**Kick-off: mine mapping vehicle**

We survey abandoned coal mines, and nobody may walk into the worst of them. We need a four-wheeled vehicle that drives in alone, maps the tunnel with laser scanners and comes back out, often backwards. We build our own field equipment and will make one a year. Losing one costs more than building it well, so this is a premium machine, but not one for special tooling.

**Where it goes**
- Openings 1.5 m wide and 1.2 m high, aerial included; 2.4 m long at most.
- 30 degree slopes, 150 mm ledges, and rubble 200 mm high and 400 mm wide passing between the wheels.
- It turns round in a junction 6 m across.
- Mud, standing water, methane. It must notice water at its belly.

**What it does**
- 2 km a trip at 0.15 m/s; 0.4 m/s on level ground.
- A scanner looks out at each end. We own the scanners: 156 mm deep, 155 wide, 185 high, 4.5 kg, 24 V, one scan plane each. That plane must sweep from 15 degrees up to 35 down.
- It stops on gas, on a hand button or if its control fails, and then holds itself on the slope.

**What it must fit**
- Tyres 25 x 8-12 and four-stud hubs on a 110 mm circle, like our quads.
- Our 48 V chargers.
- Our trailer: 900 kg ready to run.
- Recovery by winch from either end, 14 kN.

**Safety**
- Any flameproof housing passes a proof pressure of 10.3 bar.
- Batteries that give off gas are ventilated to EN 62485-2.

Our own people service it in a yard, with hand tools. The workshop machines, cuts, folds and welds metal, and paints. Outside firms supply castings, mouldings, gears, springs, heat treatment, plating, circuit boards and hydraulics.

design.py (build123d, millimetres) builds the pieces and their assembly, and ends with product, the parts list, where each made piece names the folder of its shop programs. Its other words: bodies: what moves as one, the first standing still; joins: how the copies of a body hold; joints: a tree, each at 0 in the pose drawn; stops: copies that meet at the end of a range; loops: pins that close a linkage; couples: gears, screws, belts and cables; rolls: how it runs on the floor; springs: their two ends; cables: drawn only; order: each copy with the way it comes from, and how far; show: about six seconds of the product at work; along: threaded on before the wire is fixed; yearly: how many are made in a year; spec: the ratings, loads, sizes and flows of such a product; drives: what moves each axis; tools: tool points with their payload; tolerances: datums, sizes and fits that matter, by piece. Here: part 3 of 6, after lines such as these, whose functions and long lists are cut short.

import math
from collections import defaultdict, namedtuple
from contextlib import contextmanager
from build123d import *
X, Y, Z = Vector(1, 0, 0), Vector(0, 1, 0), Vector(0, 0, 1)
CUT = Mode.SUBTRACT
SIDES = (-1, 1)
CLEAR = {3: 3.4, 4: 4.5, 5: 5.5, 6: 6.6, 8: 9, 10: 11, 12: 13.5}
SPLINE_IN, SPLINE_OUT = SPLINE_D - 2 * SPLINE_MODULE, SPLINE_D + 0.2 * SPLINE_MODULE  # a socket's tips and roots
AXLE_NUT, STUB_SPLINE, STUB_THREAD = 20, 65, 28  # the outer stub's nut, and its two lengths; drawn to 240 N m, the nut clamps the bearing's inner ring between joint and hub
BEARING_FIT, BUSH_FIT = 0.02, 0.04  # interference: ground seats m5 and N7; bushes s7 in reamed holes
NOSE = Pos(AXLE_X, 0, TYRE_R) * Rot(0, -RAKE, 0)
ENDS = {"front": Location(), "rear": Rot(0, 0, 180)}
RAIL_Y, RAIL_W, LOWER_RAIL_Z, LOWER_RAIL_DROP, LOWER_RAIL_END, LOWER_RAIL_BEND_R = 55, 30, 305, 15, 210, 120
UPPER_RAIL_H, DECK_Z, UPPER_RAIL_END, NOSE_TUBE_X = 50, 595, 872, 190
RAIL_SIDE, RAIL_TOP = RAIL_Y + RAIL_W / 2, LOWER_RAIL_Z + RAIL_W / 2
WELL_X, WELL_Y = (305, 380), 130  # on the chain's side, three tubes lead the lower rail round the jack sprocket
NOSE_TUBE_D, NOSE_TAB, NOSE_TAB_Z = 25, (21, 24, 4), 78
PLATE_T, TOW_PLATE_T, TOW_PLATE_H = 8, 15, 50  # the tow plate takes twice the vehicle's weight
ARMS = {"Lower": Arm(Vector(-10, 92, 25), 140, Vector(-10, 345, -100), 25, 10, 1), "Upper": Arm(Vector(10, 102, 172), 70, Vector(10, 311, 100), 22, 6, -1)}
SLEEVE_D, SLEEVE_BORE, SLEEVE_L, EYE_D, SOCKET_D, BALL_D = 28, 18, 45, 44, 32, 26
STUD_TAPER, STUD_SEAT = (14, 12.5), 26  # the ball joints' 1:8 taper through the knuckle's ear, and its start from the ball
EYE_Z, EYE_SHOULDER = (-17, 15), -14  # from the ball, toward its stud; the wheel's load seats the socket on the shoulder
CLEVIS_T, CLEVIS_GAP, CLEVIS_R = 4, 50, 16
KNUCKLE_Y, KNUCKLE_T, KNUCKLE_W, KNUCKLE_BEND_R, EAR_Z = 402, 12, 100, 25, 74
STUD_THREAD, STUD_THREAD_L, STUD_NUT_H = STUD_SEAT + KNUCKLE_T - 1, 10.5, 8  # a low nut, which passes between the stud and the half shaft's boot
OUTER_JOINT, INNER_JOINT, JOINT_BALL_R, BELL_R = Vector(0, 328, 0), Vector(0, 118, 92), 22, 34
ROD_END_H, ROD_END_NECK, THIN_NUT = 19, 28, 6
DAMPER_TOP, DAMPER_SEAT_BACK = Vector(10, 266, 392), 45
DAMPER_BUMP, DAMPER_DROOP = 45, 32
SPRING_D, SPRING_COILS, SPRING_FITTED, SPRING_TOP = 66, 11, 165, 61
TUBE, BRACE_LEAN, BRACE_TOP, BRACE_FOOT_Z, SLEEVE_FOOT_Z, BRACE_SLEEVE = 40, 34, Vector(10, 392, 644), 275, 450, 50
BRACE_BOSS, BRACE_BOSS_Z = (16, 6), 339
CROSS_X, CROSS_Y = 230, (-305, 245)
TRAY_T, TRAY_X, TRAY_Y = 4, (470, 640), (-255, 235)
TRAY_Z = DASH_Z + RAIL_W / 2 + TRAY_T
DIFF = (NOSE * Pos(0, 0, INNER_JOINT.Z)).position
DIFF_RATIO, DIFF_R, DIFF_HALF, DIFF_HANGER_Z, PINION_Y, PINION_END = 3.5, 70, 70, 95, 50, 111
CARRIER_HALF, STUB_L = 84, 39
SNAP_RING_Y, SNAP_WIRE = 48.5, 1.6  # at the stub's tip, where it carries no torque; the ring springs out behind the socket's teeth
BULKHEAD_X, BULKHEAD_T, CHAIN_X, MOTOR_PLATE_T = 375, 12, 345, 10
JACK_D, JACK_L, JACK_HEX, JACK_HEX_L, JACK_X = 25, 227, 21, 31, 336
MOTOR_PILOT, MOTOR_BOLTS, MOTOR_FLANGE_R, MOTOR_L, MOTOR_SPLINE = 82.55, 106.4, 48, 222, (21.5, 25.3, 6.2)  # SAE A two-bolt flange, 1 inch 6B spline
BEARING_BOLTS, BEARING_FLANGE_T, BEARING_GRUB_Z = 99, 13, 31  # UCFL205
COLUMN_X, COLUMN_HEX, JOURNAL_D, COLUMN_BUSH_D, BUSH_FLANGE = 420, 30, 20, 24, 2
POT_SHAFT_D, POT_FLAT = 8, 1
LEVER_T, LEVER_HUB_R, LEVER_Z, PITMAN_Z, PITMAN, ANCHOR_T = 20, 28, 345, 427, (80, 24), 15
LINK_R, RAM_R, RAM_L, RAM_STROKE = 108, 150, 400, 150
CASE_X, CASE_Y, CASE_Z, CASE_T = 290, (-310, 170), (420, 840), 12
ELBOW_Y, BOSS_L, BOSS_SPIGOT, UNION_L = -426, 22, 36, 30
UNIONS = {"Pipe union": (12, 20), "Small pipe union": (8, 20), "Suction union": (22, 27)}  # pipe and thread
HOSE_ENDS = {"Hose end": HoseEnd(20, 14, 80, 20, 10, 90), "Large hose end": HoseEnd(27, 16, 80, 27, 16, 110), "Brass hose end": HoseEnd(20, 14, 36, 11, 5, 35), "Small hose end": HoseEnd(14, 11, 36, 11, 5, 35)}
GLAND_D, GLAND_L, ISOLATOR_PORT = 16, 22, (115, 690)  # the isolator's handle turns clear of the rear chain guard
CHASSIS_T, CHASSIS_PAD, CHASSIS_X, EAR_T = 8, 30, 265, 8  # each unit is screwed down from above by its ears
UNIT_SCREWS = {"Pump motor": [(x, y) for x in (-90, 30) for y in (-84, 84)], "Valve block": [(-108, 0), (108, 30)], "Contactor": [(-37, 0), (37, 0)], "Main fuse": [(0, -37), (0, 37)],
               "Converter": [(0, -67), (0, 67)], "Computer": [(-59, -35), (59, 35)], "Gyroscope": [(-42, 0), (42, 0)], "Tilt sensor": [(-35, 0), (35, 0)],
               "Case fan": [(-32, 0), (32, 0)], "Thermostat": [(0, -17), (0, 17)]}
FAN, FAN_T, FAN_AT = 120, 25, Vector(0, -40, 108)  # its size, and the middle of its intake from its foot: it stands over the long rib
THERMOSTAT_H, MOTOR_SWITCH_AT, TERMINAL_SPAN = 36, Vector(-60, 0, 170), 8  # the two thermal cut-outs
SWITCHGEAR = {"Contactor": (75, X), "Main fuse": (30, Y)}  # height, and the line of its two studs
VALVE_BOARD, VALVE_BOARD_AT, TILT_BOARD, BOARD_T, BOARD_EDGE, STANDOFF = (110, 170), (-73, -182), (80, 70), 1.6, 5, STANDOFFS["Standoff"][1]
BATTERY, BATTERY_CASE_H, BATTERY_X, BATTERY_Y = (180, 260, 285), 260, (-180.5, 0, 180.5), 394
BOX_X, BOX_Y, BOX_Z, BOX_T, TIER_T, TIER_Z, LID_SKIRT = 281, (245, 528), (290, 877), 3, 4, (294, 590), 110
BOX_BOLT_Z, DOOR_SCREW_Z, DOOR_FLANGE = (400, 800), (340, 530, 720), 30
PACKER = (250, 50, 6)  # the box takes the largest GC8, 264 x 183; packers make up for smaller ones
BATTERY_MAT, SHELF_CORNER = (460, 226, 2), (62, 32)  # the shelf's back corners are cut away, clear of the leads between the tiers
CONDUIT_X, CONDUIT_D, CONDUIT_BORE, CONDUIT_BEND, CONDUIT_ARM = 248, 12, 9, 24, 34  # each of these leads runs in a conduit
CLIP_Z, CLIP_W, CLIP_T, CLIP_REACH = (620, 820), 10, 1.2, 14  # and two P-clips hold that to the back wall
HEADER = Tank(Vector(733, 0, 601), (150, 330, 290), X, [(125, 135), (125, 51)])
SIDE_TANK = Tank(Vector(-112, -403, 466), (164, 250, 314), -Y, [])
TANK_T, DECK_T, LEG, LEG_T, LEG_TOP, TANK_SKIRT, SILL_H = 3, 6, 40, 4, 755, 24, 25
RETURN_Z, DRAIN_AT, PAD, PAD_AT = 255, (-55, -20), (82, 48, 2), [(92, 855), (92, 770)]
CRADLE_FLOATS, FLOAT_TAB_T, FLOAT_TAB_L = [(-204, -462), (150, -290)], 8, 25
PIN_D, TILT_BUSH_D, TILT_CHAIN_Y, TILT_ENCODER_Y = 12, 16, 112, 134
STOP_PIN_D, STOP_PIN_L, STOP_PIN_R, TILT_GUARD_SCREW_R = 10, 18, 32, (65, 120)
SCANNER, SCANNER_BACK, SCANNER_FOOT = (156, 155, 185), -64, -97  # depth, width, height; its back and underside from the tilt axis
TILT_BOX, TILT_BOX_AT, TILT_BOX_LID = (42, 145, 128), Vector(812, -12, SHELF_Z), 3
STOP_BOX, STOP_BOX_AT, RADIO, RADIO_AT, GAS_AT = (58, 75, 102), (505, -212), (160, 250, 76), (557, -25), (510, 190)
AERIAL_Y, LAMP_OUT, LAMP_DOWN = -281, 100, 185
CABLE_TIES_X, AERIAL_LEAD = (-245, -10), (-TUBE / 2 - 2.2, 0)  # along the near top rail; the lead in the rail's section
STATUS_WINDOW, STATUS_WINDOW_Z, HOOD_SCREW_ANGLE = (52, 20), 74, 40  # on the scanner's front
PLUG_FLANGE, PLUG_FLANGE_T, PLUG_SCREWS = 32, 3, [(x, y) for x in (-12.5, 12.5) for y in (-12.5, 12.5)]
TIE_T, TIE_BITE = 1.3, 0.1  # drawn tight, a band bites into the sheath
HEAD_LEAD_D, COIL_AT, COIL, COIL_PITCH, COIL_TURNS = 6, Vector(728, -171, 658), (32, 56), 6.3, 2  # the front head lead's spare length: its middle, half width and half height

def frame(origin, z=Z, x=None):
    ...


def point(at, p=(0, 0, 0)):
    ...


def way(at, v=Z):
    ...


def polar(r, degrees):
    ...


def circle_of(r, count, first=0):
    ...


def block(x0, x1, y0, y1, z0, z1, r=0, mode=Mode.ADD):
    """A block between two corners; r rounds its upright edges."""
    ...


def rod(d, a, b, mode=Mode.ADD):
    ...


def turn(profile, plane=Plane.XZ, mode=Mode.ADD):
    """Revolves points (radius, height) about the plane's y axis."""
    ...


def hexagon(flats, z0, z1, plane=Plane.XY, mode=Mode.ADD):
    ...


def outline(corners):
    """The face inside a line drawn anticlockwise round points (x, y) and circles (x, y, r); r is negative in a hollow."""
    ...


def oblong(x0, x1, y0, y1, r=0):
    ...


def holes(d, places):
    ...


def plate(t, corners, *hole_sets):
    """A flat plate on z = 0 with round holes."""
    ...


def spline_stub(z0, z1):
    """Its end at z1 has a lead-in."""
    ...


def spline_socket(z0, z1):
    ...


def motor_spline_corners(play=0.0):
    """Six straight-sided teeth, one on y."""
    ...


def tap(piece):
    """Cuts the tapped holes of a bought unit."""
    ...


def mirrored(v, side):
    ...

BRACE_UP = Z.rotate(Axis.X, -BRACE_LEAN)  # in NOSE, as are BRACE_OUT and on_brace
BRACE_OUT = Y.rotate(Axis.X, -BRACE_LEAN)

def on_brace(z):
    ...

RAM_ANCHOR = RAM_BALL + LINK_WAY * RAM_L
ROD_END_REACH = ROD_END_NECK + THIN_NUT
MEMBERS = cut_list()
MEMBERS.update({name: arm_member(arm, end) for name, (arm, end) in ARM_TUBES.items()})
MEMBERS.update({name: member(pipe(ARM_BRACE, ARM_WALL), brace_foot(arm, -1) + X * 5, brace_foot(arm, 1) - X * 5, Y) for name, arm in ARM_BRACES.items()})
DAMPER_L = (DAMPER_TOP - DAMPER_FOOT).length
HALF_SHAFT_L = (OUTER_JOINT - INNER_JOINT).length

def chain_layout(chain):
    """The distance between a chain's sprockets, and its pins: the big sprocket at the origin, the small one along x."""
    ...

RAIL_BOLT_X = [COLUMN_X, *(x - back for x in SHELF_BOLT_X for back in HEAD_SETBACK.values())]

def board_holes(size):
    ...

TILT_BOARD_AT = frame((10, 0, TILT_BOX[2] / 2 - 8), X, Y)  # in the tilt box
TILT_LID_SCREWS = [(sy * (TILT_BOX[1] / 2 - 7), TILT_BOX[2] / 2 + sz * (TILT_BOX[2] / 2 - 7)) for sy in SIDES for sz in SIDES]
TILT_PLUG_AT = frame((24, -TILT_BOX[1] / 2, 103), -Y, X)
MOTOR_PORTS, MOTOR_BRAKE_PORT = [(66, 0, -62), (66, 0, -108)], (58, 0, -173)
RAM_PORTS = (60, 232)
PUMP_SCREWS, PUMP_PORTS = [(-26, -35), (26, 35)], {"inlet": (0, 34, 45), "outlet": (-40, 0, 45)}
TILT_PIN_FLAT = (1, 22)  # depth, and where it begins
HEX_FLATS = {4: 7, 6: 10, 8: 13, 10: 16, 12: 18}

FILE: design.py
def make_ball_socket():
    with BuildPart() as socket:
        turn([(0, -19), (11, -19), (12.5, -17), (12.5, EYE_SHOULDER), (SOCKET_D / 2 - 0.5, EYE_SHOULDER), (SOCKET_D / 2 + 0.04, EYE_SHOULDER + 1), (SOCKET_D / 2 + 0.04, 7), (SOCKET_D / 2 - 1, 8), (0, 8)])
        Sphere(BALL_D / 2 + 0.05, mode=CUT)
    return socket.part


def make_ball_stud():
    """The taper ends short of the nut, and the collar for the dust seal short of the knuckle; a key holds the stud by the socket in its end."""
    cone, tip = lambda z: ((STUD_TAPER[0] + BUSH_FIT) / 2 - (z - STUD_SEAT) / 16, z), STUD_THREAD + STUD_THREAD_L
    with BuildPart() as stud:
        Sphere(BALL_D / 2)
        turn([(0, 0), (6, 0), (6, 17), (11, 20), (11, STUD_SEAT - 3), cone(STUD_SEAT - 3), cone(STUD_THREAD), (6, STUD_THREAD), (6, tip - 1), (5, tip), (0, tip)])
        hexagon(5, tip - 5, tip, mode=CUT)
    return stud.part


def make_ball_stud_nut():
    with BuildPart() as nut:
        hexagon(HEX_FLATS[12], 0, STUD_NUT_H - 2)
        rod(HEX_FLATS[12] - 2, (0, 0, 0), Z * STUD_NUT_H)
        Hole(12 / 2)
    return nut.part


def make_rod_end():
    with BuildPart() as eye:
        Cylinder(19, 9)
        rod(12, X * 17, X * 54)
        Sphere(14.05, mode=CUT)
    return eye.part


def make_rod_end_ball():
    """The ball, with the sleeves that let it lean 30 degrees; the lower one spreads to a foot."""
    with BuildPart() as ball:
        Sphere(14)
        turn([(0, -ROD_END_H), (14, -ROD_END_H), (14, 2 - ROD_END_H), (8.5, -12), (8.5, 13), (9.5, 15), (9.5, ROD_END_H), (0, ROD_END_H)])
        Hole(6.1)
    return ball.part


def make_outer_joint():
    neck = KNUCKLE_Y - OUTER_JOINT.Y
    tip = neck + STUB_SPLINE + STUB_THREAD
    with BuildPart() as joint:
        Sphere(BELL_R)
        turn([(0, 20), (18, 20), (18, 44), (19, 46), (19, neck), (AXLE_NUT / 2, neck), (AXLE_NUT / 2, tip - 1), (AXLE_NUT / 2 - 1, tip), (0, tip)])
        spline_stub(neck, neck + STUB_SPLINE)
        Sphere(JOINT_BALL_R + 0.05, mode=CUT)
        split(bisect_by=Plane.XY.offset(-6))
    return joint.part


def make_inner_joint():
    """The plunging joint; its stub points along z, into the differential."""
    neck, ring, groove = INNER_JOINT.Y - CARRIER_HALF, INNER_JOINT.Y - SNAP_RING_Y, SNAP_WIRE + 0.1
    with BuildPart() as joint:
        Sphere(BELL_R)
        rod(36, Z * 20, Z * neck)
        spline_stub(neck, neck + STUB_L)
        turn([(r, ring + s * groove / 2) for r, s in ((SPLINE_IN / 2 - groove, -1), (SPLINE_OUT, -1), (SPLINE_OUT, 1), (SPLINE_IN / 2 - groove, 1))], mode=CUT)
        rod(2 * JOINT_BALL_R + 0.1, -Z * 10, Z * 24, CUT)
        split(bisect_by=Plane.XY.offset(-6))
    return joint.part


def make_snap_ring():
    """Round wire: the socket's teeth squeeze it into the stub's groove on the way in, and again when the joint is levered out."""
    with BuildPart() as ring:
        Torus(SPLINE_IN / 2, SNAP_WIRE / 2, major_angle=320)
    return ring.part


def make_half_shaft():
    with BuildPart() as shaft:
        rod(22, (0, 0, 0), Z * HALF_SHAFT_L)
        with Locations((0, 0, 0), Z * HALF_SHAFT_L):
            Sphere(JOINT_BALL_R)
    return shaft.part


def make_boot():
    folds = [p for r, z in ((32, 28), (27, 41), (22, 54), (17, 66)) for p in ((r, z - 2), (r, z + 2), (r - 8, z + 6.5))][:-1]
    with BuildPart() as boot:
        Sphere(BELL_R + 4)
        split(bisect_by=Plane.XY.offset(-10))
        turn([(0, 26), *folds, (13, 71), (13, 80), (0, 80)])
        Sphere(BELL_R + 1.2, mode=CUT)
        Hole(11)
    return boot.part


BOOT_CLAMPS = {"Large boot clamp": (2 * BELL_R + 8, -4), "Small boot clamp": (26, 72)}  # bore, and where it begins on the boot


def make_boot_clamp(name):
    bore, z = BOOT_CLAMPS[name]
    with BuildPart() as clamp:
        turn([(bore / 2, z), (bore / 2 + 0.8, z), (bore / 2 + 0.8, z + 7), (bore / 2, z + 7)])
    return clamp.part


def damper_eye(z, width):
    rod(26, (-width / 2 + 4, 0, z), (width / 2 - 4, 0, z))
    rod(16, (-width / 2, 0, z), (width / 2, 0, z))
    rod(10.2, (-width / 2, 0, z), (width / 2, 0, z), CUT)


PISTON_Z, PISTON_H = 102, 10


def make_damper_body():
    """From the upper eye down along z."""
    end = PISTON_Z + PISTON_H + DAMPER_DROOP
    with BuildPart() as body:
        turn([(0, 8), (8, 8), (8, 16), (16, 26), (16, SPRING_TOP - 6), (SPRING_D / 2, SPRING_TOP - 5), (SPRING_D / 2, SPRING_TOP), (22.5, SPRING_TOP), (22.5, SPRING_TOP + 6), (16, SPRING_TOP + 6), (16, end + 10), (0, end + 10)])
        damper_eye(0, TUBE - 0.2)
        rod(26.1, Z * (PISTON_Z - DAMPER_BUMP), Z * end, CUT)
        rod(12.1, Z * end, Z * (end + 10), CUT)
    return body.part


def make_damper_rod():
    seat = SPRING_TOP + SPRING_FITTED
    with BuildPart() as piston:
        turn([(0, PISTON_Z), (13, PISTON_Z), (13, PISTON_Z + PISTON_H), (6, PISTON_Z + PISTON_H), (6, seat - 6), (22.5, seat - 6), (22.5, seat), (SPRING_D / 2, seat), (SPRING_D / 2, seat + 3), (10, seat + 6), (10, DAMPER_L - 8), (0, DAMPER_L - 8)])
        damper_eye(DAMPER_L, CLEVIS_GAP - 0.2)
    return piston.part


def make_spring(wire):
    """The damper's coil, its ends ground flat."""
    with BuildPart() as spring:
        with BuildLine() as coil:
            Helix(SPRING_FITTED / SPRING_COILS, SPRING_FITTED, (SPRING_D - wire) / 2)
        with BuildSketch(Plane(origin=coil.line @ 0, z_dir=coil.line % 0)):
            Circle(wire / 2)
        sweep(path=coil.line, is_frenet=True)
        block(-SPRING_D, SPRING_D, -SPRING_D, SPRING_D, 0, SPRING_FITTED, mode=Mode.INTERSECT)
    return spring.part


def make_differential_case():
    foot, about_y = RAIL_TOP + PLATE_T - DIFF.Z, Plane.XY
    with BuildPart() as case:
        turn([(0, -DIFF_HALF), (38, -DIFF_HALF), (42, -58), (60, -48), (DIFF_R - 3, -30), (DIFF_R - 3, -16), (DIFF_R, -16), (DIFF_R, 0), (DIFF_R - 3, 0), (DIFF_R - 3, 42), (58, 56), (42, 62), (38, DIFF_HALF), (0, DIFF_HALF)], about_y)
        for p in circle_of(DIFF_R - 2, 8, 22.5):
            if p.Y < 30:
                rod(18, (p.X, -20, p.Y), (p.X, 4, p.Y))  # the cover's bolt lugs
        for turned in range(0, 360, 45):
            with BuildSketch(Plane.XY.rotated((0, turned, 0))):
                Polygon((36, -66), (64, -44), (64, -30), (36, -30), align=None)  # ribs
            extrude(amount=2.5, both=True)
        rod(56, (-24, PINION_Y, 0), (15 - PINION_END, PINION_Y, 0))
        block(-42, 36, -34, 34, foot, -40, 8)
        block(-15, 15, -8, RAIL_Y - RAIL_W / 2 - PLATE_T, 50, DIFF_HANGER_Z + 15)
        turn([(0, -DIFF_HALF), (20.05, -DIFF_HALF), (20.05, -40.1), (52, -40.1), (52, 40.1), (20.05, 40.1), (20.05, DIFF_HALF), (0, DIFF_HALF)], about_y, CUT)
        rod(36.1, (-PINION_END, PINION_Y, 0), (-50, PINION_Y, 0), CUT)
        rod(40, (-56.1, PINION_Y, 0), (-37.9, PINION_Y, 0), CUT)
        tap("Differential case")
    return case.part


def make_differential_carrier():
    """Ring gear and cage on z; a splined socket at each end."""
    with BuildPart() as carrier:
        turn([(0, -CARRIER_HALF), (20, -CARRIER_HALF), (20, -40), (34, -40), (34, 18), (51, 18), (51, 30), (34, 30), (34, 40), (20, 40), (20, CARRIER_HALF), (0, CARRIER_HALF)])
        for s in SIDES:
            floor = s * (CARRIER_HALF - STUB_L - 1)
            spline_socket(floor, s * CARRIER_HALF)
            rod(SPLINE_OUT + 1, Z * floor, Z * s * (SNAP_RING_Y + SNAP_WIRE / 2), CUT)  # room for the snap ring
    return carrier.part


def make_differential_pinion():
    """From its socket for the jack shaft, along z."""
    with BuildPart() as pinion:
        turn([(0, 0), (15, 0), (18, 8), (18, PINION_END - 56), (19.5, PINION_END - 56), (19.5, PINION_END - 38), (0, PINION_END - 38)])
        hexagon(JACK_HEX, 0, JACK_HEX_L + 1, mode=CUT)
    return pinion.part


def make_flange_bearing():
    with BuildPart() as housing:
        add(plate(BEARING_FLANGE_T, [(-BEARING_BOLTS / 2, 0, 15.5), (0, 0, 34), (BEARING_BOLTS / 2, 0, 15.5), (0, 0.01, 34)], holes(16, [(s * BEARING_BOLTS / 2, 0) for s in SIDES])))
        rod(58, Z * BEARING_FLANGE_T, Z * 27)
        Hole(JACK_D / 2 + 4.55)
        rod(42.1, Z * 10.95, Z * 21.05, CUT)
    return housing.part


def make_flange_bearing_ring():
    bore, r = JACK_D / 2, JACK_D / 2 + 4.5
    with BuildPart() as ring:
        turn([(bore, 1.7), (r, 1.7), (r, 11), (21, 11), (21, 21), (r, 21), (r, 35.8), (bore, 35.8)])
        rod(5, Z * BEARING_GRUB_Z, (0, r + 1, BEARING_GRUB_Z), CUT)
    return ring.part


def make_sprocket(chain, teeth, bore, hub, length, drive):
    """The rows of teeth lie about z = 0, a gap on x; the hub points along z and has a set screw on y. A large one has a thin web."""
    r, t = chain.pitch / 2 / math.sin(math.pi / teeth), 0.9 * chain.width
    seat, face, rim = chain.roller / 2 + 0.1, chain.rows[-1] + t / 2, r * math.cos(math.pi / teeth) - chain.plate / 2 - 0.4  # the rim is clear of the chain's plates
    with BuildPart() as sprocket:
        with BuildSketch(*(Plane.XY.offset(row - t / 2) for row in chain.rows)):
            Circle(r + 0.2 * chain.pitch)
            with PolarLocations(r, teeth):
                add(outline([(0, 0, seat), (0.4 * chain.pitch, -0.62 * chain.pitch), (0.4 * chain.pitch, 0.62 * chain.pitch)]), mode=CUT)
        extrude(amount=t)
        rod(2 * rim, -Z * face, Z * face)
        if rim > hub + 20:
            for s in SIDES:
                turn([(hub / 2, s * face), (hub / 2 + 8, s * 4), (rim - 10, s * 4), (rim - 7, s * face)], mode=CUT)
        rod(min(hub, 2 * rim), (0, 0, 0), Z * length)
        rod(hub, Z * (chain.pin_length / 2 + 0.5), Z * length)
        with BuildSketch():
            if drive == "hexagon":
                RegularPolygon(bore / 2, 6, major_radius=False)
            elif drive == "spline":
                Polygon(*motor_spline_corners(), align=None)
            else:
                Circle(bore / 2)
                with Locations((0, bore / 2 - 1)):
                    Rectangle(bore, bore, align=(Align.CENTER, Align.MIN), mode=CUT)
        extrude(amount=length, both=True, mode=CUT)
        rod(5, (0, 0, length - 5.5), (0, hub / 2, length - 5.5), CUT)
    return sprocket.part


def make_chain(chain):
    pins = chain_layout(chain)[1]
    links = [Location((p + q) / 2, math.degrees(math.atan2(q.Y - p.Y, q.X - p.X))) for p, q in zip(pins, pins[1:] + pins[:1])]
    t = (chain.inner - chain.width) / 2
    with BuildPart() as loop:
        for d, middles, half in ((chain.pin, (0,), chain.pin_length / 2), (chain.roller, chain.rows, chain.width / 2)):
            with BuildSketch(*(Plane.XY.offset(z) for z in middles)):
                with Locations(*pins):
                    Circle(d / 2)
            extrude(amount=half, both=True)
        for outer, (out, thick) in enumerate((((chain.width + t) / 2, t), (chain.inner / 2 + 0.45 * t, 0.85 * t))):
            with BuildSketch(*(Plane.XY.offset(row + s * out - thick / 2) for row in chain.rows for s in SIDES)):
                with Locations(*links[outer::2]):
                    SlotCenterToCenter(chain.pitch, chain.plate)
            extrude(amount=thick)
    return loop.part


def make_drive_motor():
    """An orbital motor: the flange's face on z = 0, the ports toward x, the spring brake and the encoder at the back. The brake has a port of its own."""
    with BuildPart() as motor:
        with BuildSketch():
            add(outline([(-MOTOR_BOLTS / 2, 0, 13), (0, 0, MOTOR_FLANGE_R), (MOTOR_BOLTS / 2, 0, 13), (0, 0.01, MOTOR_FLANGE_R)]))
            with GridLocations(MOTOR_BOLTS, 0, 2, 1):
                Circle(CLEAR[12] / 2, mode=CUT)
        extrude(amount=-14)
        turn([(0, 6), (MOTOR_PILOT / 2, 6), (MOTOR_PILOT / 2, -2), (39, -2), (39, -122), (42, -122), (42, -150), (48, -150), (48, -196), (44, -200), (24, -200), (24, -MOTOR_L), (0, -MOTOR_L)])
        block(20, MOTOR_PORTS[0][0], -22, 22, -122, -49)
        rod(24, Z * MOTOR_BRAKE_PORT[2], MOTOR_BRAKE_PORT)
        hexagon(17, 22, 34, Plane(origin=(52, 0, -85), z_dir=Y))  # towing: this screw joins the ports,
        hexagon(17, 46, 58, Plane(origin=Z * MOTOR_BRAKE_PORT[2], z_dir=-X))  # and this one lifts the brake
        rod(25.1, Z * 6, -Z * 30, CUT)
        rod(40.1, -Z * 19.9, -Z * 30.1, CUT)
        tap("Drive motor")
    return motor.part


def make_drive_motor_shaft():
    with BuildPart() as shaft:
        turn([(0, -30), (20, -30), (20, -20), (12.5, -20), (12.5, 8), (0, 8)])
        with BuildSketch(Plane.XY.offset(8)):
            Polygon(*motor_spline_corners(0.1), align=None)
        extrude(amount=36)
        turn([(10.5, 44), (14, 40.5), (14, 44)], mode=CUT)
    return shaft.part


RAM_PISTON = (RAM_PORTS[0] + 2 + RAM_STROKE / 2, 20)  # its place at mid stroke, and its length


def make_cylinder_barrel():
    """From the anchor's ball along z."""
    end = sum(RAM_PISTON) + RAM_STROKE / 2
    with BuildPart() as barrel:
        turn([(0, ROD_END_REACH), (11, ROD_END_REACH), (17.5, ROD_END_REACH + 10), (17.5, end + 26), (15, end + 28), (0, end + 28)])
        for z in RAM_PORTS:
            rod(22, (10, 0, z + 12), (34, 0, z + 12))
        rod(25.05, Z * (RAM_PISTON[0] - RAM_STROKE / 2), Z * end, CUT)
        rod(16.05, Z * end, Z * (end + 28), CUT)
        tap("Cylinder barrel")
    return barrel.part


def make_cylinder_rod():
    with BuildPart() as piston:
        rod(25, Z * RAM_PISTON[0], Z * sum(RAM_PISTON))
        rod(16, Z * RAM_PISTON[0], Z * (RAM_L - ROD_END_REACH))
        tap("Cylinder rod")
    return piston.part


def make_potentiometer():
    with BuildPart() as body:
        add(plate(4, [(0, -27, 6), (0.01, 0, 19), (0, 27, 6), (0, 0, 19)], holes(CLEAR[4], [(0, s * 27) for s in SIDES])))
        rod(38, Z * 4, Z * 22)
        rod(14.1, (0, 0, 0), Z * 16.1, CUT)
        rod(24.1, Z * 12.9, Z * 16.1, CUT)
    return body.part


def make_potentiometer_rotor():
    with BuildPart() as rotor:
        bore = POT_SHAFT_D / 2 + 0.02
        turn([(bore, 1), (7, 1), (7, 13), (12, 13), (12, 16), (0, 16), (0, 12), (bore, 12)])
        block(-bore, bore, bore - POT_FLAT, bore, 3, 12)
    return rotor.part


# ---------------------------------------------------------------- bought hydraulics and electrics

def make_pipe_elbow():
    reach = CASE_Y[0] - BOSS_L - ELBOW_Y
    with BuildPart() as elbow:
        turn([(0, -14), (10, -14), (10, 0), (14, 0), (14, reach - 42), (22, reach - 42), (22, reach - 32), (19, reach - 30), (19, reach), (0, reach)])
        rod(34, (0, 0, 0), Z * 2)  # backs the O-ring
        hexagon(32, 2, 10)  # the lock nut
        hexagon(40, 13, 26)
        with Locations(Z * reach):
            Sphere(20)
        turn([(0, 0), (19, 0), (19, 30), (22, 32), (22, 42), (0, 42)], Plane(origin=Z * reach, x_dir=Y, z_dir=-Z))
        rod(12, -Z * 14, Z * (reach + 6), CUT)
        rod(12, Z * reach, (42, 0, reach), CUT)
        tap("Pipe elbow")
    return elbow.part


def make_hose_end(name):
    """A 37 degree flare adapter, its swivel nut, and the ferrule crimped on the hose."""
    d, depth, length, hose, bore, _ = HOSE_ENDS[name]
    with BuildPart() as end:
        turn([(0, -depth), (d / 2, -depth), (d / 2, 0), (0.4 * d, 0), (0.4 * d, 0.55 * length), (hose / 2 + 3, 0.55 * length), (hose / 2 + 3, length), (0, length)])
        hexagon(1.35 * d, 0, 0.12 * length)
        hexagon(1.2 * d, 0.22 * length, 0.44 * length)
        Hole(bore / 2)
        rod(hose + 0.2, Z * 0.62 * length, Z * length, CUT)
    return end.part


def make_drain_valve():
    """A tee that is always open from the tank to the hose on x; only the drain, on the other side, has a cock."""
    with BuildPart() as valve:
        rod(27, (0, 0, 0), Z * 16)
        hexagon(36, -12, 0)
        rod(32, (0, 0, 0), -Z * 55)
        with Locations(-Z * 55):
            Sphere(24)
        hexagon(36, 10, 40, Plane.YZ.shift_origin((0, 0, -55)))
        hexagon(22, -52, -14, Plane.YZ.shift_origin((0, 0, -55)))
        rod(8, (-36, 0, -55), (-36, -22, -55))
        block(-42, -30, -25, -21, -62, -15)  # the lever, shut
        rod(19, Z * 16, -Z * 66, CUT)
        rod(19, -Z * 55, (40, 0, -55), CUT)
        tap("Drain valve")
    return valve.part


def make_tank_cap():
    with BuildPart() as cap:
        turn([(0, -14), (10, -14), (10, 0), (9, 0), (9, 8), (12, 8), (12, 19), (10, 21), (0, 21)])
        hexagon(24, 0, 4)
    return cap.part


def make_pipe_union(name):
    """A stud coupling with cutting ring and nut."""
    bore, d = UNIONS[name]
    with BuildPart() as union:
        rod(d, -Z * 14, (0, 0, 0))
        hexagon(d + 7, 0, 8)
        rod(bore + 6, Z * 8, Z * 14)
        hexagon(bore + 10, 14, UNION_L)
        Hole(bore / 2 - 1.5)
        rod(bore + 0.2, Z * 14, Z * UNION_L, CUT)
    return union.part


def make_strainer():
    """Screwed into the suction boss from inside the tank.."""
    with BuildPart() as strainer:
        turn([(0, -8), (13.5, -8), (13.5, 0), (16, 0), (16, 10), (23, 10), (23, 80), (0, 80)])
        hexagon(36, 0, 8)
        rod(19, -Z * 8, Z * 76, CUT)
        with BuildSketch(Plane.XY.offset(16)):
            with PolarLocations(15, 8):
                Rectangle(18, 3)
        extrude(amount=58, mode=CUT)  # the gauze lies in these windows
    return strainer.part


def make_cable_gland():
    with BuildPart() as gland:
        turn([(0, -9), (GLAND_D / 2, -9), (GLAND_D / 2, 0), (8.5, 0), (8.5, GLAND_L - 3), (6.5, GLAND_L), (0, GLAND_L)])
        hexagon(19, 0, 4)
        hexagon(18, 9, 17)
        Hole(4.5)
    return gland.part


ISOLATOR_STUDS = [(s * 16, 0, -84) for s in SIDES]


def make_isolator():
    """Its neck passes the rear wall and ends on z = 0.."""
    with BuildPart() as switch:
        rod(20, (0, 0, 0), -Z * 20)
        block(-28, 28, -22, 22, -70, -20, 8)
        for x, y, z in ISOLATOR_STUDS:
            rod(8, (x, y, -70), (x, y, z))
        block(-4, 4, -4, 4, -12, 0, mode=CUT)
    return switch.part


def make_isolator_handle():
    with BuildPart() as handle:
        block(-4.04, 4.04, -4.04, 4.04, -12, 1)
        rod(18, Z, Z * 8)
        block(-5, 5, -30, 30, 8, 22, 4)
    return handle.part


def make_tilt_plug():
    with BuildPart() as plug:
        turn([(0, -8), (9.4, -8), (9.9, -7.5), (9.9, 0), (12, 0), (12, 8), (14, 8), (14, 24), (10, 26), (10, 40), (6, 46), (5, 60), (0, 60)])
        add(plate(PLUG_FLANGE_T, oblong(-PLUG_FLANGE / 2, PLUG_FLANGE / 2, -PLUG_FLANGE / 2, PLUG_FLANGE / 2, 3), holes(CLEAR[3], PLUG_SCREWS)))
        Hole(3.6)
    return plug.part


def ears(unit):
    for x, y in UNIT_SCREWS[unit]:
        root = (x, 0) if abs(y) > abs(x) or unit == "Pump motor" else (0, y)
        add(plate(EAR_T, [(*root, 8), (x, y, 7)], holes(CLEAR[6], [(x, y)])))


def make_pump_motor():
    with BuildPart() as motor:
        turn([(0, -150), (62, -150), (72, -140), (72, -90), (75, -90), (75, 105), (60, 115), (52, 150), (0, 150)], Plane(origin=Z * 85, x_dir=Y, z_dir=-Z))
        block(-105, 65, -68, 68, 0, 14, 6)
        block(-95, 55, -40, 40, 14, 30)
        ears("Pump motor")
        for x in (-125, -100):
            rod(10, (x, 0, 150), (x, 0, 172))  # terminals
        block(MOTOR_SWITCH_AT.X - 8, MOTOR_SWITCH_AT.X + 8, -10, 10, 150, MOTOR_SWITCH_AT.Z, 2)  # those of the thermal switch in its winding
        rod(30, (144, 0, 85), (150, 0, 85), CUT)
        tap("Pump motor")
    return motor.part


def make_case_fan():
    """It draws air over the computer and the valve board, and blows it along y, over the pump motor and onto the finned wall.."""
    intake, sill = Plane(origin=FAN_AT, x_dir=X, z_dir=Y), FAN_AT.Z - FAN / 2
    with BuildPart() as fan:
        with BuildSketch(intake):
            RectangleRounded(FAN, FAN, 6)
            Circle(FAN / 2 - 2, mode=CUT)
            Circle(22)
        extrude(amount=FAN_T)
        with BuildSketch(intake.offset(FAN_T - 3)):
            with PolarLocations(39, 4, 45):  # the motor's struts
                Rectangle(42, 4)
        extrude(amount=3)
        for turned in range(0, 360, 72):
            with Locations(intake.location * Rot(0, 0, turned) * Pos(36, 0, 11) * Rot(30, 0, 0)):
                Box(34, 32, 1.5)
        block(-18, 18, FAN_AT.Y, 2, sill - 3, sill)  # the foot
        block(-18, 18, -2, 2, 0, sill)
        ears("Case fan")
    return fan.part


def make_gear_pump():
    """Its flange on z = 0."""
    with BuildPart() as pump:
        add(plate(12, oblong(-34, 34, -46, 46, 10), holes(CLEAR[8], PUMP_SCREWS)))
        block(-34, 34, -27, 27, 12, 78, 12)
        rod(29.9, -Z * 5, (0, 0, 0))
        for (x, y, z), d in zip(PUMP_PORTS.values(), (32, 24)):
            rod(d, Z * z, (x, y, z))
    return pump.part

def make_unit(unit):
    """The units on the chassis plates, each on z = 0.."""
    with BuildPart() as piece:
        if unit == "Valve block":
            block(-100, 100, -40, 40, 0, 80)
            for x in (-70, -20, 30):  # three CETOP 3 valves: front drive, rear drive, steering
                block(x - 22, x + 22, -34, 34, 80, 128)
                rod(42, (x, -88, 104), (x, 88, 104))
            rod(36, (-78, 40, 25), (-78, 95, 25))  # puts the drives in series
            rod(44, (77, 0, 80), (77, 0, 190))  # return filter
            hexagon(22, 100, 125, Plane.YZ.shift_origin((0, 0, 40)))  # relief valve
        elif unit == "Computer":
            block(-52, 52, -55, 55, 0, 12, 4)
            for k in range(5):  # PC/104: supply, processor, serial, analogue and Ethernet boards
                block(-45, 45, -48, 48, 22 + 17 * k, 23.6 + 17 * k)
                block(-20, 12, -16, 16, 23.6 + 17 * k, 28 + 17 * k)
            block(-38, 42, 36, 44, 12, 91)
            for x, y in board_holes((90, 96)):
                rod(6, (x, y, 12), (x, y, 94))
        elif unit == "Converter":
            block(-45, 45, -60, 60, 0, 35)
            for x in range(-42, 43, 12):
                block(x - 1.5, x + 1.5, -60, 60, 35, 52)
        elif unit == "Gyroscope":
            block(-35, 35, -30, 30, 0, 45, 6)
        elif unit == "Tilt sensor":
            block(-28, 28, -20, 20, 0, 26, 5)
        elif unit == "Thermostat":
            block(-9, 9, -5, 5, 0, THERMOSTAT_H, 2)
        else:
            height, line = SWITCHGEAR[unit]
            x, y, _ = Vector(22, 22) + line * 8
            block(-x, x, -y, y, 0, 14, 4)
            block(4 - x, x - 4, 4 - y, y - 4, 14, height, 8)
            for s in SIDES:
                rod(8, line * s * 16 + Z * height, line * s * 16 + Z * (height + 14))
        ears(unit)
    return piece.part


BATTERY_POSTS, POST_FUSE_L, POST_CLAMP_R, CELL_CAP_X, WATER_RAIL_H = {"+": (0, -95), "-": (0, 95)}, 48, 13, -50, 13
POST_Z = BATTERY[2] - 8


def make_battery():
    w, d, h = BATTERY
    with BuildPart() as battery:
        block(-w / 2, w / 2, -d / 2, d / 2, 0, BATTERY_CASE_H, 8)
        for pole, (x, y) in BATTERY_POSTS.items():
            rod(16, (x, y, BATTERY_CASE_H), (x, y, h))
            if pole == "+":
                rod(30, (x, y, BATTERY_CASE_H), (x, y, BATTERY_CASE_H + 2))  # a collar tells the plus post
        for y in (-54, -18, 18, 54):
            rod(28, (CELL_CAP_X, y, BATTERY_CASE_H), (CELL_CAP_X, y, BATTERY_CASE_H + 8))  # four cells, each with a float valve
        block(CELL_CAP_X - 8, CELL_CAP_X + 8, -62, 62, BATTERY_CASE_H + 8, BATTERY_CASE_H + WATER_RAIL_H, 4)  # their watering rail
    return battery.part


def make_post_fuse():
    """Its clamp sits on a battery's post, on z = 0."""
    with BuildPart() as fuse:
        Cylinder(POST_CLAMP_R, 16)
        block(-POST_FUSE_L, -9, -10, 10, -8, 8, 3)
        Hole(8 - 0.04)
    return fuse.part


def make_post_clamp():
    """On a battery's post, on z = 0."""
    with BuildPart() as clamp:
        Cylinder(POST_CLAMP_R, 16)
        block(-8, 8, 9, 24, -8, 8, 2)
        hexagon(10, -12, 12, Plane.YZ.shift_origin((0, 18, 0)))
        Hole(8 - 0.04)
    return clamp.part


def make_lead_conduit():
    """Upright on z from the lower tier's posts to the upper tier's, both ends bent toward y."""
    low, high = (z + POST_Z for z in TIER_Z)
    with BuildPart() as conduit:
        with BuildLine() as path:
            FilletPolyline((0, CONDUIT_ARM, low), Z * low, Z * high, (0, CONDUIT_ARM, high), radius=CONDUIT_BEND)
        with BuildSketch(Plane(origin=(0, CONDUIT_ARM, low), z_dir=Y)):
            Circle(CONDUIT_D / 2)
            Circle(CONDUIT_BORE / 2, mode=CUT)
        sweep(path=path.wire())
    return conduit.part


def make_conduit_clip():
    """Its legs lie on z = 0, toward x."""
    r = CONDUIT_D / 2 + CLIP_T
    with BuildPart() as clip:
        rod(2 * r, (0, -CLIP_W / 2, r), (0, CLIP_W / 2, r))
        add(plate(2 * CLIP_T, [(0, -CLIP_W / 2), (CLIP_REACH, 0, CLIP_W / 2), (0, CLIP_W / 2)], holes(CLEAR[4], [(CLIP_REACH, 0)])))
        rod(CONDUIT_D, (0, -CLIP_W, r), (0, CLIP_W, r), CUT)
    return clip.part


def make_charging_socket():
    """With its cap on."""
    with BuildPart() as socket:
        turn([(0, -10), (10, -10), (10, 0), (20, 0), (20, 4), (17, 4), (17, 16), (19, 16), (19, 26), (17, 28), (0, 28)])
    return socket.part


def make_water_coupling():
    with BuildPart() as coupling:
        turn([(0, -10), (GLAND_D / 2, -10), (GLAND_D / 2, 0), (7, 0), (7, 9), (9, 9), (9, 22), (0, 22)])
        hexagon(19, 0, 5)
        Hole(2)
    return coupling.part


def make_packer():
    length, height, t = PACKER
    return plate(t, oblong(-length / 2, length / 2, 0, height))


def make_battery_mat():
    w, d, t = BATTERY_MAT
    return plate(t, oblong(-w / 2, w / 2, -d / 2, d / 2))


def make_scanner_case():
    """About the tilt axis, looking along x."""
    depth, width, height = SCANNER
    back, foot, front, half = SCANNER_BACK, SCANNER_FOOT, SCANNER_BACK + depth, width / 2
    with BuildPart() as case:
        with BuildSketch(Plane.XY.offset(foot + 110)):
            add(outline([(back + 4, 4 - half, 4), (front - 14, 14 - half, 14), (front - 14, half - 14, 14), (back + 4, half - 4, 4)]))
        extrude(amount=height - 110)
        fillet(case.edges().group_by(Axis.Z)[-1], 3)
        with BuildSketch(Plane.XY.offset(foot)):
            add(outline([(back + 4, 4 - half, 4), (front - 42, 42 - half, 42), (front - 42, half - 42, 42), (back + 4, half - 4, 4)]))
        extrude(amount=110)
        with BuildSketch(Plane.XZ):
            add(outline([(22, foot + 35, 22), (front + 1, foot + 13), (front + 1, foot + 110), (0, foot + 110)]))  # the window's bay
        extrude(amount=width, both=True, mode=CUT)
        turn(SCANNER_WINDOW, Plane.XZ.shift_origin((SCANNER_MIRROR_X, 0, 0)), CUT)
        add(STATUS_WINDOW_AT * make_status_window(), mode=CUT)
        for s in SIDES:
            block(back + 8, back + 42, s * 20 - 16, s * 20 + 16, foot + height - 20, foot + height, mode=CUT)
            for x in (back + 12, back + 24):
                rod(6, (x, s * (half - 3), foot + height - 14), (x, s * half, foot + height - 14), CUT)  # side fixing holes
        tap("Scanner case")
    return case.part


SCANNER_MIRROR_X = 16
SCANNER_WINDOW = [(0, SCANNER_FOOT + 13), (58, SCANNER_FOOT + 13), (58, SCANNER_FOOT + 20), (54, SCANNER_FOOT + 22), (70, SCANNER_FOOT + 102), (73, SCANNER_FOOT + 103), (73, SCANNER_FOOT + 110), (0, SCANNER_FOOT + 110)]
STATUS_WINDOW_AT = frame((SCANNER_BACK + SCANNER[0] - 1, 0, STATUS_WINDOW_Z), X, Y)
HOOD_SCREWS_AT = [frame(polar(r, s * HOOD_SCREW_ANGLE) + (SCANNER_MIRROR_X, 0, SCANNER_FOOT + z), up) for r, z, up in ((62.5, 13, Z), (77.5, 110, -Z)) for s in SIDES]


def make_status_window():
    """Over the scanner's three pilot lights."""
    w, h = STATUS_WINDOW
    return plate(1, oblong(-w / 2, w / 2, -h / 2, h / 2, 2))


def make_hood_screw():
    """One of the heads round the scanner's window; its shank is inside the unit."""
    with BuildPart() as head:
        turn([(0, 0), (3.5, 0), (3.5, 2.5), (2.5, 3.5), (0, 3.5)])
        hexagon(3, 1.5, 3.5, mode=CUT)
    return head.part


def make_scanner_window():
    with BuildPart() as window:
        turn(SCANNER_WINDOW)
    return window.part


def make_scanner_plug():
    with BuildPart() as plug:
        block(-17, 17, -16, 16, 0, 34, 3)
        hexagon(17, 34, 42)
    return plug.part


def make_tilt_motor():
    with BuildPart() as motor:
        turn([(0, 0), (21, 0), (21, -55), (20.5, -55), (20.5, -117), (18, -117), (18, -131), (0, -131)])
        rod(8.05, (0, 0, 0), -Z * 14, CUT)
        rod(16.1, -Z * 9.9, -Z * 14.1, CUT)
        tap("Tilt motor")
    return motor.part


def make_tilt_motor_shaft():
    with BuildPart() as shaft:
        turn([(0, -14), (8, -14), (8, -10), (4, -10), (4, 34), (0, 34)])
        block(-4, 4, 3, 4, 12, 34, mode=CUT)
    return shaft.part


def make_tilt_encoder():
    """Rides on the drive pin."""
    with BuildPart() as encoder:
        add(plate(2, [(0, 0, 19), (TILT_GUARD_SCREW_R[0], 0, 6)], holes(CLEAR[4], [(TILT_GUARD_SCREW_R[0], 0)])))
        rod(38, Z * 2, Z * 18)
        rod(18.1, (0, 0, 0), Z * 15.1, CUT)
        rod(26.1, Z * 11.9, Z * 15.1, CUT)
    return encoder.part


def make_tilt_encoder_hub():
    with BuildPart() as hub:
        turn([(PIN_D / 2, 0), (9, 0), (9, 12), (13, 12), (13, 15), (0, 15), (0, 12), (PIN_D / 2, 12)])
        block(-5, 5, PIN_D / 2 - TILT_PIN_FLAT[0], 7, 0, 12)
    return hub.part


def make_tilt_box():
    """Stands on z = 0, its back on x = 0, open toward x."""
    d, w, h = TILT_BOX
    with BuildPart() as box:
        block(0, d, -w / 2, w / 2, 0, h)
        fillet(box.edges().filter_by(Axis.X), 4)
        block(2, d, 5 - w / 2, w / 2 - 5, 11, h - 5, mode=CUT)
        for y, z in TILT_LID_SCREWS:
            rod(11, (0, y, z), (d, y, z))
        for p in board_holes(TILT_BOARD):
            rod(6.5, point(TILT_BOARD_AT, p), point(TILT_BOARD_AT, (*p, -9)))
        rod(20, TILT_PLUG_AT.position, point(TILT_PLUG_AT, -Z * 5), CUT)
        tap("Tilt box")
    return box.part


def make_tilt_box_lid():
    return plate(TILT_BOX_LID, oblong(-TILT_BOX[1] / 2, TILT_BOX[1] / 2, 0, TILT_BOX[2], 4), holes(CLEAR[4], TILT_LID_SCREWS))


def make_camera():
    with BuildPart() as camera:
        block(-18, 18, -9, 9, 0, 12)
        turn([(0, -22), (12, -22), (14, -20), (14, 24), (11, 24), (10, 20), (0, 21)], Plane(origin=Z * 18, x_dir=Y, z_dir=-Z))
        tap("Camera")
    return camera.part


def make_lamp():
    with BuildPart() as lamp:
        turn([(0, 0), (14, 0), (14, 16), (40, 24), (54, 50), (54, 72), (59, 72), (59, 84), (51, 84), (51, 78), (0, 78)])
        for p in circle_of(59, 8):
            rod(7, p + Z * 72, p + Z * 84)  # the bezel's lugs
        for p in circle_of(53.5, 8):
            rod(4, p + Z * 52, p + Z * 72)  # ribs
        rod(10, (50, 0, 60), (64, 0, 60))
        rod(20, (64, 0, 60), (76, 0, 60))  # the knob that holds the bezel
        tap("Lamp")
    return lamp.part


def make_lamp_glass():
    with BuildPart() as glass:
        turn([(0, 78), (51, 78), (51, 83), (30, 87), (0, 89)])
    return glass.part


def make_stop_box():
    d, w, h = STOP_BOX
    with BuildPart() as box:
        block(-d / 2, d / 2, -w / 2, w / 2, 0, h)
        fillet(box.edges().filter_by(Axis.X), 5)
        block(d / 2 - 13, d / 2 - 12, -w, w, -1, h + 1, mode=CUT)  # the lid's seam
        block(d / 2 - 14, d / 2 - 11, 2 - w / 2, w / 2 - 2, 3, h - 3)
        rod(30, (d / 2, 0, 60), (d / 2 + 10, 0, 60))
        rod(22, (d / 2 - 10, 0, 60), (d / 2 + 10, 0, 60), CUT)  # 22 mm operator hole
        rod(16, (-d / 2, 0, 30), (-d / 2 - 16, 0, 30))
        turn([(0, 0), (3.5, 0), (3.5, 9), (2, 14), (0, 14)], Plane.XZ.shift_origin((d / 2 - 6, 0, h)).offset(w / 2 - 9))  # a stud on the lid's corner
        for y, z in board_holes((w - 8, h - 8)):
            rod(9, (d / 2 - 4, y, h / 2 + z), (d / 2, y, h / 2 + z), CUT)
            rod(7, (d / 2 - 4, y, h / 2 + z), (d / 2 - 1, y, h / 2 + z))  # the lid's screws
        tap("Stop box")
    return box.part


def make_stop_button():
    with BuildPart() as button:
        turn([(0, -10), (11, -10), (11, 22), (19, 25), (20, 28), (20, 33), (15, 37), (0, 39)])
    return button.part


def make_radio_box():
    d, w, h = RADIO
    with BuildPart() as box:
        block(-d / 2, d / 2, -w / 2, w / 2, 0, h - 8, 6)
        block(-d / 2 - 2, d / 2 + 2, -w / 2 - 2, w / 2 + 2, h - 8, h, 8)
        for y in (-105, 10):
            turn([(0, 0), (7, 0), (7, 16), (4, 18), (3, 28), (0, 28)], Plane.XZ.shift_origin((-62, 0, h)).offset(-y))  # aerial sockets
        for x, y in board_holes((d - 8, w - 8)):
            rod(9, (x, y, h), (x, y, h + 3))  # the lid's screws
        rod(20, (53, -w / 2, 30), (53, 10 - w / 2, 30), CUT)
        tap("Radio box")
    return box.part


def make_radio_socket():
    with BuildPart() as socket:
        turn([(0, -10), (10, -10), (10, 0), (12, 0), (12, 6), (14, 6), (14, 20), (12, 22), (0, 22)])
        block(-14, 14, -14, 14, 0, 3, 3)
    return socket.part


def make_gas_sensor():
    with BuildPart() as sensor:
        turn([(0, 0), (30, 0), (30, 38), (26, 42), (16, 42), (16, 66), (13, 69), (0, 69)])
        tap("Gas sensor")
    return sensor.part


def make_aerial():
    with BuildPart() as aerial:
        turn([(0, -40), (4, -40), (4, 0), (8, 0), (8, 14), (5, 18), (5, 30), (2, 34), (2, 138), (3, 140), (3, 146), (0, 147)])
    return aerial.part


def round_tube(size, r):
    return oblong(-size / 2, size / 2, -size / 2, size / 2, r)


TIES = {"Cable tie": (4.8, [*round_tube(TUBE, 4)[:3], (*AERIAL_LEAD, 2.2), round_tube(TUBE, 4)[3]]),  # width, and what the band is drawn round
        "Brace tie": (4.8, round_tube(BRACE_SLEEVE, MEMBERS["Brace sleeve"].section["r"])),
        "Hose tie": (4.8, [(s * HOSE_ENDS["Hose end"].hose / 2, 0, HOSE_ENDS["Hose end"].hose / 2 - TIE_BITE) for s in SIDES]),
        "Lead tie": (2.5, [(s * COIL_PITCH / 2, 0, HEAD_LEAD_D / 2 - TIE_BITE) for s in SIDES])}


def make_tie(name):
    """A band about z; its lock lies toward y."""
    width, held = TIES[name]
    lock, top = width + 3, max(y + r for _, y, r in held) + 1
    with BuildPart() as tie:
        with BuildSketch():
            for out, mode in ((TIE_T, Mode.ADD), (0, CUT)):
                add(outline([(x, y, r + out) for x, y, r in held]), mode=mode)
        extrude(amount=width / 2, both=True)
        block(-lock / 2, lock / 2, top, top + width, -lock / 2, lock / 2)
    return tie.part


def make_float_switch():
    """Hangs under z = 0."""
    with BuildPart() as switch:
        turn([(0, 14), (4, 14), (4, 0), (7, 0), (7, -3), (3.5, -3), (3.5, -6), (11, -6), (11, -21), (3.5, -21), (3.5, -23), (0, -23)])
    return switch.part


# ---------------------------------------------------------------- where each copy goes, in the order of assembly
# Screws in tapped holes go in with medium thread locker; oil fittings seal on their own O-rings.

PLACES, BODIES, JOINS, STEPS = defaultdict(list), defaultdict(list, frame=[]), [], [[]]
JOINTS, LOOPS, COUPLES, STOPS, SPRINGS, DRIVES, WHEELS, TOOLS = [], [], [], [], [], [], [], []


def copy_of(piece, at, body="frame", to=(), how="weld"):
    PLACES[piece].append(at)
    name = f"{piece}-{len(PLACES[piece])}"
    BODIES[body].append(name)
    JOINS.extend([name, other, how] for other in to)
    return name


def step(copies, come, travel=150):
    """come: the way the copies come from, or the moves from their place outward."""
    STEPS[-1].append({"put": copies, **({"path": [tuple(move) for move in come]} if isinstance(come, list) else {"from": tuple(come), "travel": travel})})
    return copies


def fit(piece, at, come=None, travel=150, **joined):
    """Adds a copy in a step of its own; it comes along its own z unless told otherwise."""
    return step([copy_of(piece, at, **joined)], way(at) if come is None else come, travel)[0]


def fit_all(piece, places, come=None, travel=80, **joined):
    return step([copy_of(piece, at, **joined) for at in places], way(places[0]) if come is None else come, travel)


@contextmanager
def aside(name, come, travel=300):
    """What is fitted inside is built as a group first."""
    STEPS.append([])
    yield
    steps = STEPS.pop()
    STEPS[-1].append({"group": name, "steps": steps})
    step(["@" + name], come, travel)


def joint(name, kind, on, at, axis=Z, **more):
    JOINTS.append({"name": name, "type": kind, "on": on, "moves": name, "at": tuple(at.position), "axis": tuple(way(at, axis)), **more})


def ball_loop(a, b, at):
    LOOPS.append({"between": [a, b], "type": "ball", "at": tuple(at)})


def placed(piece, shape):
    return [at * shape for at in PLACES[piece]]


def on_side(side, x=BRACE_TOP.X):
    """Takes what is drawn on the left of NOSE to the given side."""
    return Location() if side > 0 else Pos(x, 0, 0) * Rot(0, 0, 180) * Pos(-x, 0, 0)


def across(x):
    """For a plate drawn in y and z, from x forward."""
    return frame((x, 0, 0), X, Y)


def lengthwise(y, x=0, z=0):
    """For a plate drawn in x and z, from y toward the near side."""
    return frame((x, y, z), -Y, X)


FLIP = Rot(180, 0, 0)


def through_bolt(name, at, grip, nut, body="frame", nut_from=None):
    """A bolt whose head bears at "at", and its nut."""
    fit(name, at, travel=grip + 25, body=body)
    fit(nut, at * Pos(0, 0, -grip) * FLIP, nut_from, 20, body=body)


def washered_bolts(bolt, places):
    fit_all("Washer M12", places, travel=40)
    fit_all(bolt, [at * Pos(0, 0, 2.5) for at in places], travel=40)


def weld_end(end, e, splice):
    """One ATV front frame with its braces; gives the copies that the middle is welded to. The rear one's rails butt on the front one's."""
    n, ahead, m = e * NOSE, way(e, X), lambda name: MEMBERS[name].at
    butt = lambda rail: [splice, *[f"{rail}-1"] * (end == "rear")]
    whole = fit("Lower rail", e * Pos(0, -RAIL_Y, 0), -Z, to=butt("Inner rail"))
    inner = fit("Inner rail", e * Pos(0, RAIL_Y, 0) * m("Inner rail"), -Z, to=butt("Lower rail"))
    near = fit("Well cross tube", e * m("Well cross tube"), -Z, to=[whole, inner])
    far = fit("Well cross tube", e * Pos(WELL_X[1] - WELL_X[0], 0, 0) * m("Well cross tube") * Rot(0, 0, 180), -Z, to=[whole])
    fit("Well side tube", e * m("Well side tube"), -Z, to=[near, far])
    lower = {-1: whole, 1: fit("Nose rail", e * Pos(0, RAIL_Y, 0), -Z, to=[far])}
    foot = fit("Column foot", e * Pos(COLUMN_X, 0, RAIL_TOP), to=[*lower.values(), far])
    fit("Differential foot", e * Pos(DIFF.X, 0, RAIL_TOP), to=lower.values())
    fit("Tow plate", n * frame((LOWER_RAIL_END, 0, -LOWER_RAIL_DROP - RAIL_W / 2), X, Y), to=lower.values())
    bulkhead = fit("Bulkhead", e * across(BULKHEAD_X), Z, to=[foot])
    upper, sleeves = {}, {}
    for s in SIDES:
        tube = fit("Nose tube", e * Pos(0, s * RAIL_Y, 0) * m("Nose tube"), to=[lower[s]])
        fit("Nose tab", n * frame((NOSE_TUBE_X - s * NOSE_TAB[2] / 2, s * (RAIL_Y + NOSE_TUBE_D / 2), NOSE_TAB_Z), X * s, Y * s), way(e, Y * s), to=[tube])
        upper[s] = fit("Upper rail", e * Pos(0, s * RAIL_Y, 0) * m("Upper rail"), Z, to=[tube, bulkhead])
        fit_all("Rail sleeve", [e * Pos(x, s * RAIL_Y, DECK_Z - UPPER_RAIL_H) for x in RAIL_BOLT_X], to=[upper[s]])  # sleeves are plug-welded, and dressed flush
    fit("Nose bracket", e * frame((UPPER_RAIL_END + 6, 0, DECK_Z), -X, -Y), ahead, to=upper.values())
    fit("Differential hanger", e * lengthwise(RAIL_Y - RAIL_W / 2, DIFF.X, DIFF.Z + DIFF_HANGER_Z), to=[upper[1]], travel=30)
    for s in SIDES:  # each pair of forks is welded on a jig bar through its holes
        for name, level, along, rail in (("Short clevis", "Lower", -1, lower), ("Lower front clevis", "Lower", 1, lower), ("Upper rear clevis", "Upper", -1, upper), ("Upper front clevis", "Upper", 1, upper)):
            arm = ARMS[level]
            fit(name, n * frame((arm.pivot.X + along * arm.spread, s * RAIL_SIDE, arm.pivot.Z), Y * s, -X * s), to=[rail[s]])
        side = n * on_side(s)
        stub = fit("Brace stub", side * m("Brace stub"), to=[upper[s]])
        brace = fit("Brace", side * m("Brace"), to=[stub])
        sleeves[s] = fit("Brace sleeve", side * m("Brace sleeve"), to=[brace])
        fit("Brace cap", side * frame(BRACE_TOP, BRACE_UP, X), to=[sleeves[s]])
        fit("Brace boss", side * frame(on_brace(BRACE_BOSS_Z) + X * s * TUBE / 2, X * s), travel=30, to=[brace])
        for face in SIDES:
            fit("Damper lug", side * frame(DAMPER_TOP + X * face * TUBE / 2, X * face, -BRACE_OUT), to=[brace])
    dash = fit("Dash bar", e * m("Dash bar"), Z, 300, to=sleeves.values())
    fit("Tray", e * Pos(0, 0, TRAY_Z - TRAY_T), to=[dash])
    cross = fit("Cross member", Pos(point(e, X * CROSS_X)) * m("Cross member"), Z, to=[whole, inner])
    for s in SIDES:
        fit("Float tab", e * frame((CROSS_X - TUBE / 2, s * 190, RAIL_TOP), Z, -X), to=[cross])
    fit("Float tab", e * frame((110, RAIL_SIDE, RAIL_TOP - FLOAT_TAB_T - 4), Z, Y), way(e, Y), to=[inner])
    post = fit("Battery post", Pos(point(e, X * CROSS_X)) * m("Battery post"), to=[cross])
    fit_all("Post sleeve", [frame((ahead.X * CROSS_X, BOX_Y[0] - TUBE, z), Y) for z in BOX_BOLT_Z], to=[post])
    if end == "front":
        fit("Header deck", Pos(HEADER.at - Z * DECK_T), to=upper.values())
    fit("Lamp tab", LAMP_TABS_AT[end], to=[sleeves[round(way(e, Y).Y)]])
    return sleeves, cross, post


LAMP_TABS_AT = {end: e * NOSE * frame(mirrored(BRACE_TOP - BRACE_UP * LAMP_DOWN + X * BRACE_SLEEVE / 2, s), X, mirrored(BRACE_OUT, s)) for (end, e), s in zip(ENDS.items(), (1, -1))}
ANCHOR_AT = Pos(RAM_ANCHOR - Z * (ROD_END_H + ANCHOR_T))


def tank_frame(tank):
    """On the floor, in the middle of the front; z points to the back wall."""
    return frame(tank.at + tank.facing * tank.size[0] / 2 + Z * TANK_T, -tank.facing, tank.facing.cross(Z))


def tank_port(tank, k):
    return tank_frame(tank) * Pos(*tank.ports[k], tank.size[0])


def weld_tank(name, tank):
    floor = fit(f"{name} floor", Pos(tank.at))
    wrap = fit(f"{name} wrap", tank_frame(tank), Z, to=[floor])
    wall = fit(f"{name} wall", tank_frame(tank) * Pos(0, 0, tank.size[0] - TANK_T), to=[floor, wrap])
    for k in range(len(tank.ports)):
        fit("Large tank boss", tank_port(tank, k), to=[wall])
    return floor, wrap, wall


RETURN_PORT = tank_frame(SIDE_TANK) * frame((SIDE_TANK.size[1] / 2, RETURN_Z, SIDE_TANK.size[0] / 2), X)
DRAIN_PORT = Pos(SIDE_TANK.at + DRAIN_AT) * FLIP
SIDE_LID_AT = Pos(SIDE_TANK.at + Z * (SIDE_TANK.size[2] + TANK_T)) * FLIP
DRAIN_VALVE_AT = Pos(SIDE_TANK.at + DRAIN_AT - Z * BOSS_L)
DRAIN_MOUTH = DRAIN_VALVE_AT * frame((40, 0, -55), X)
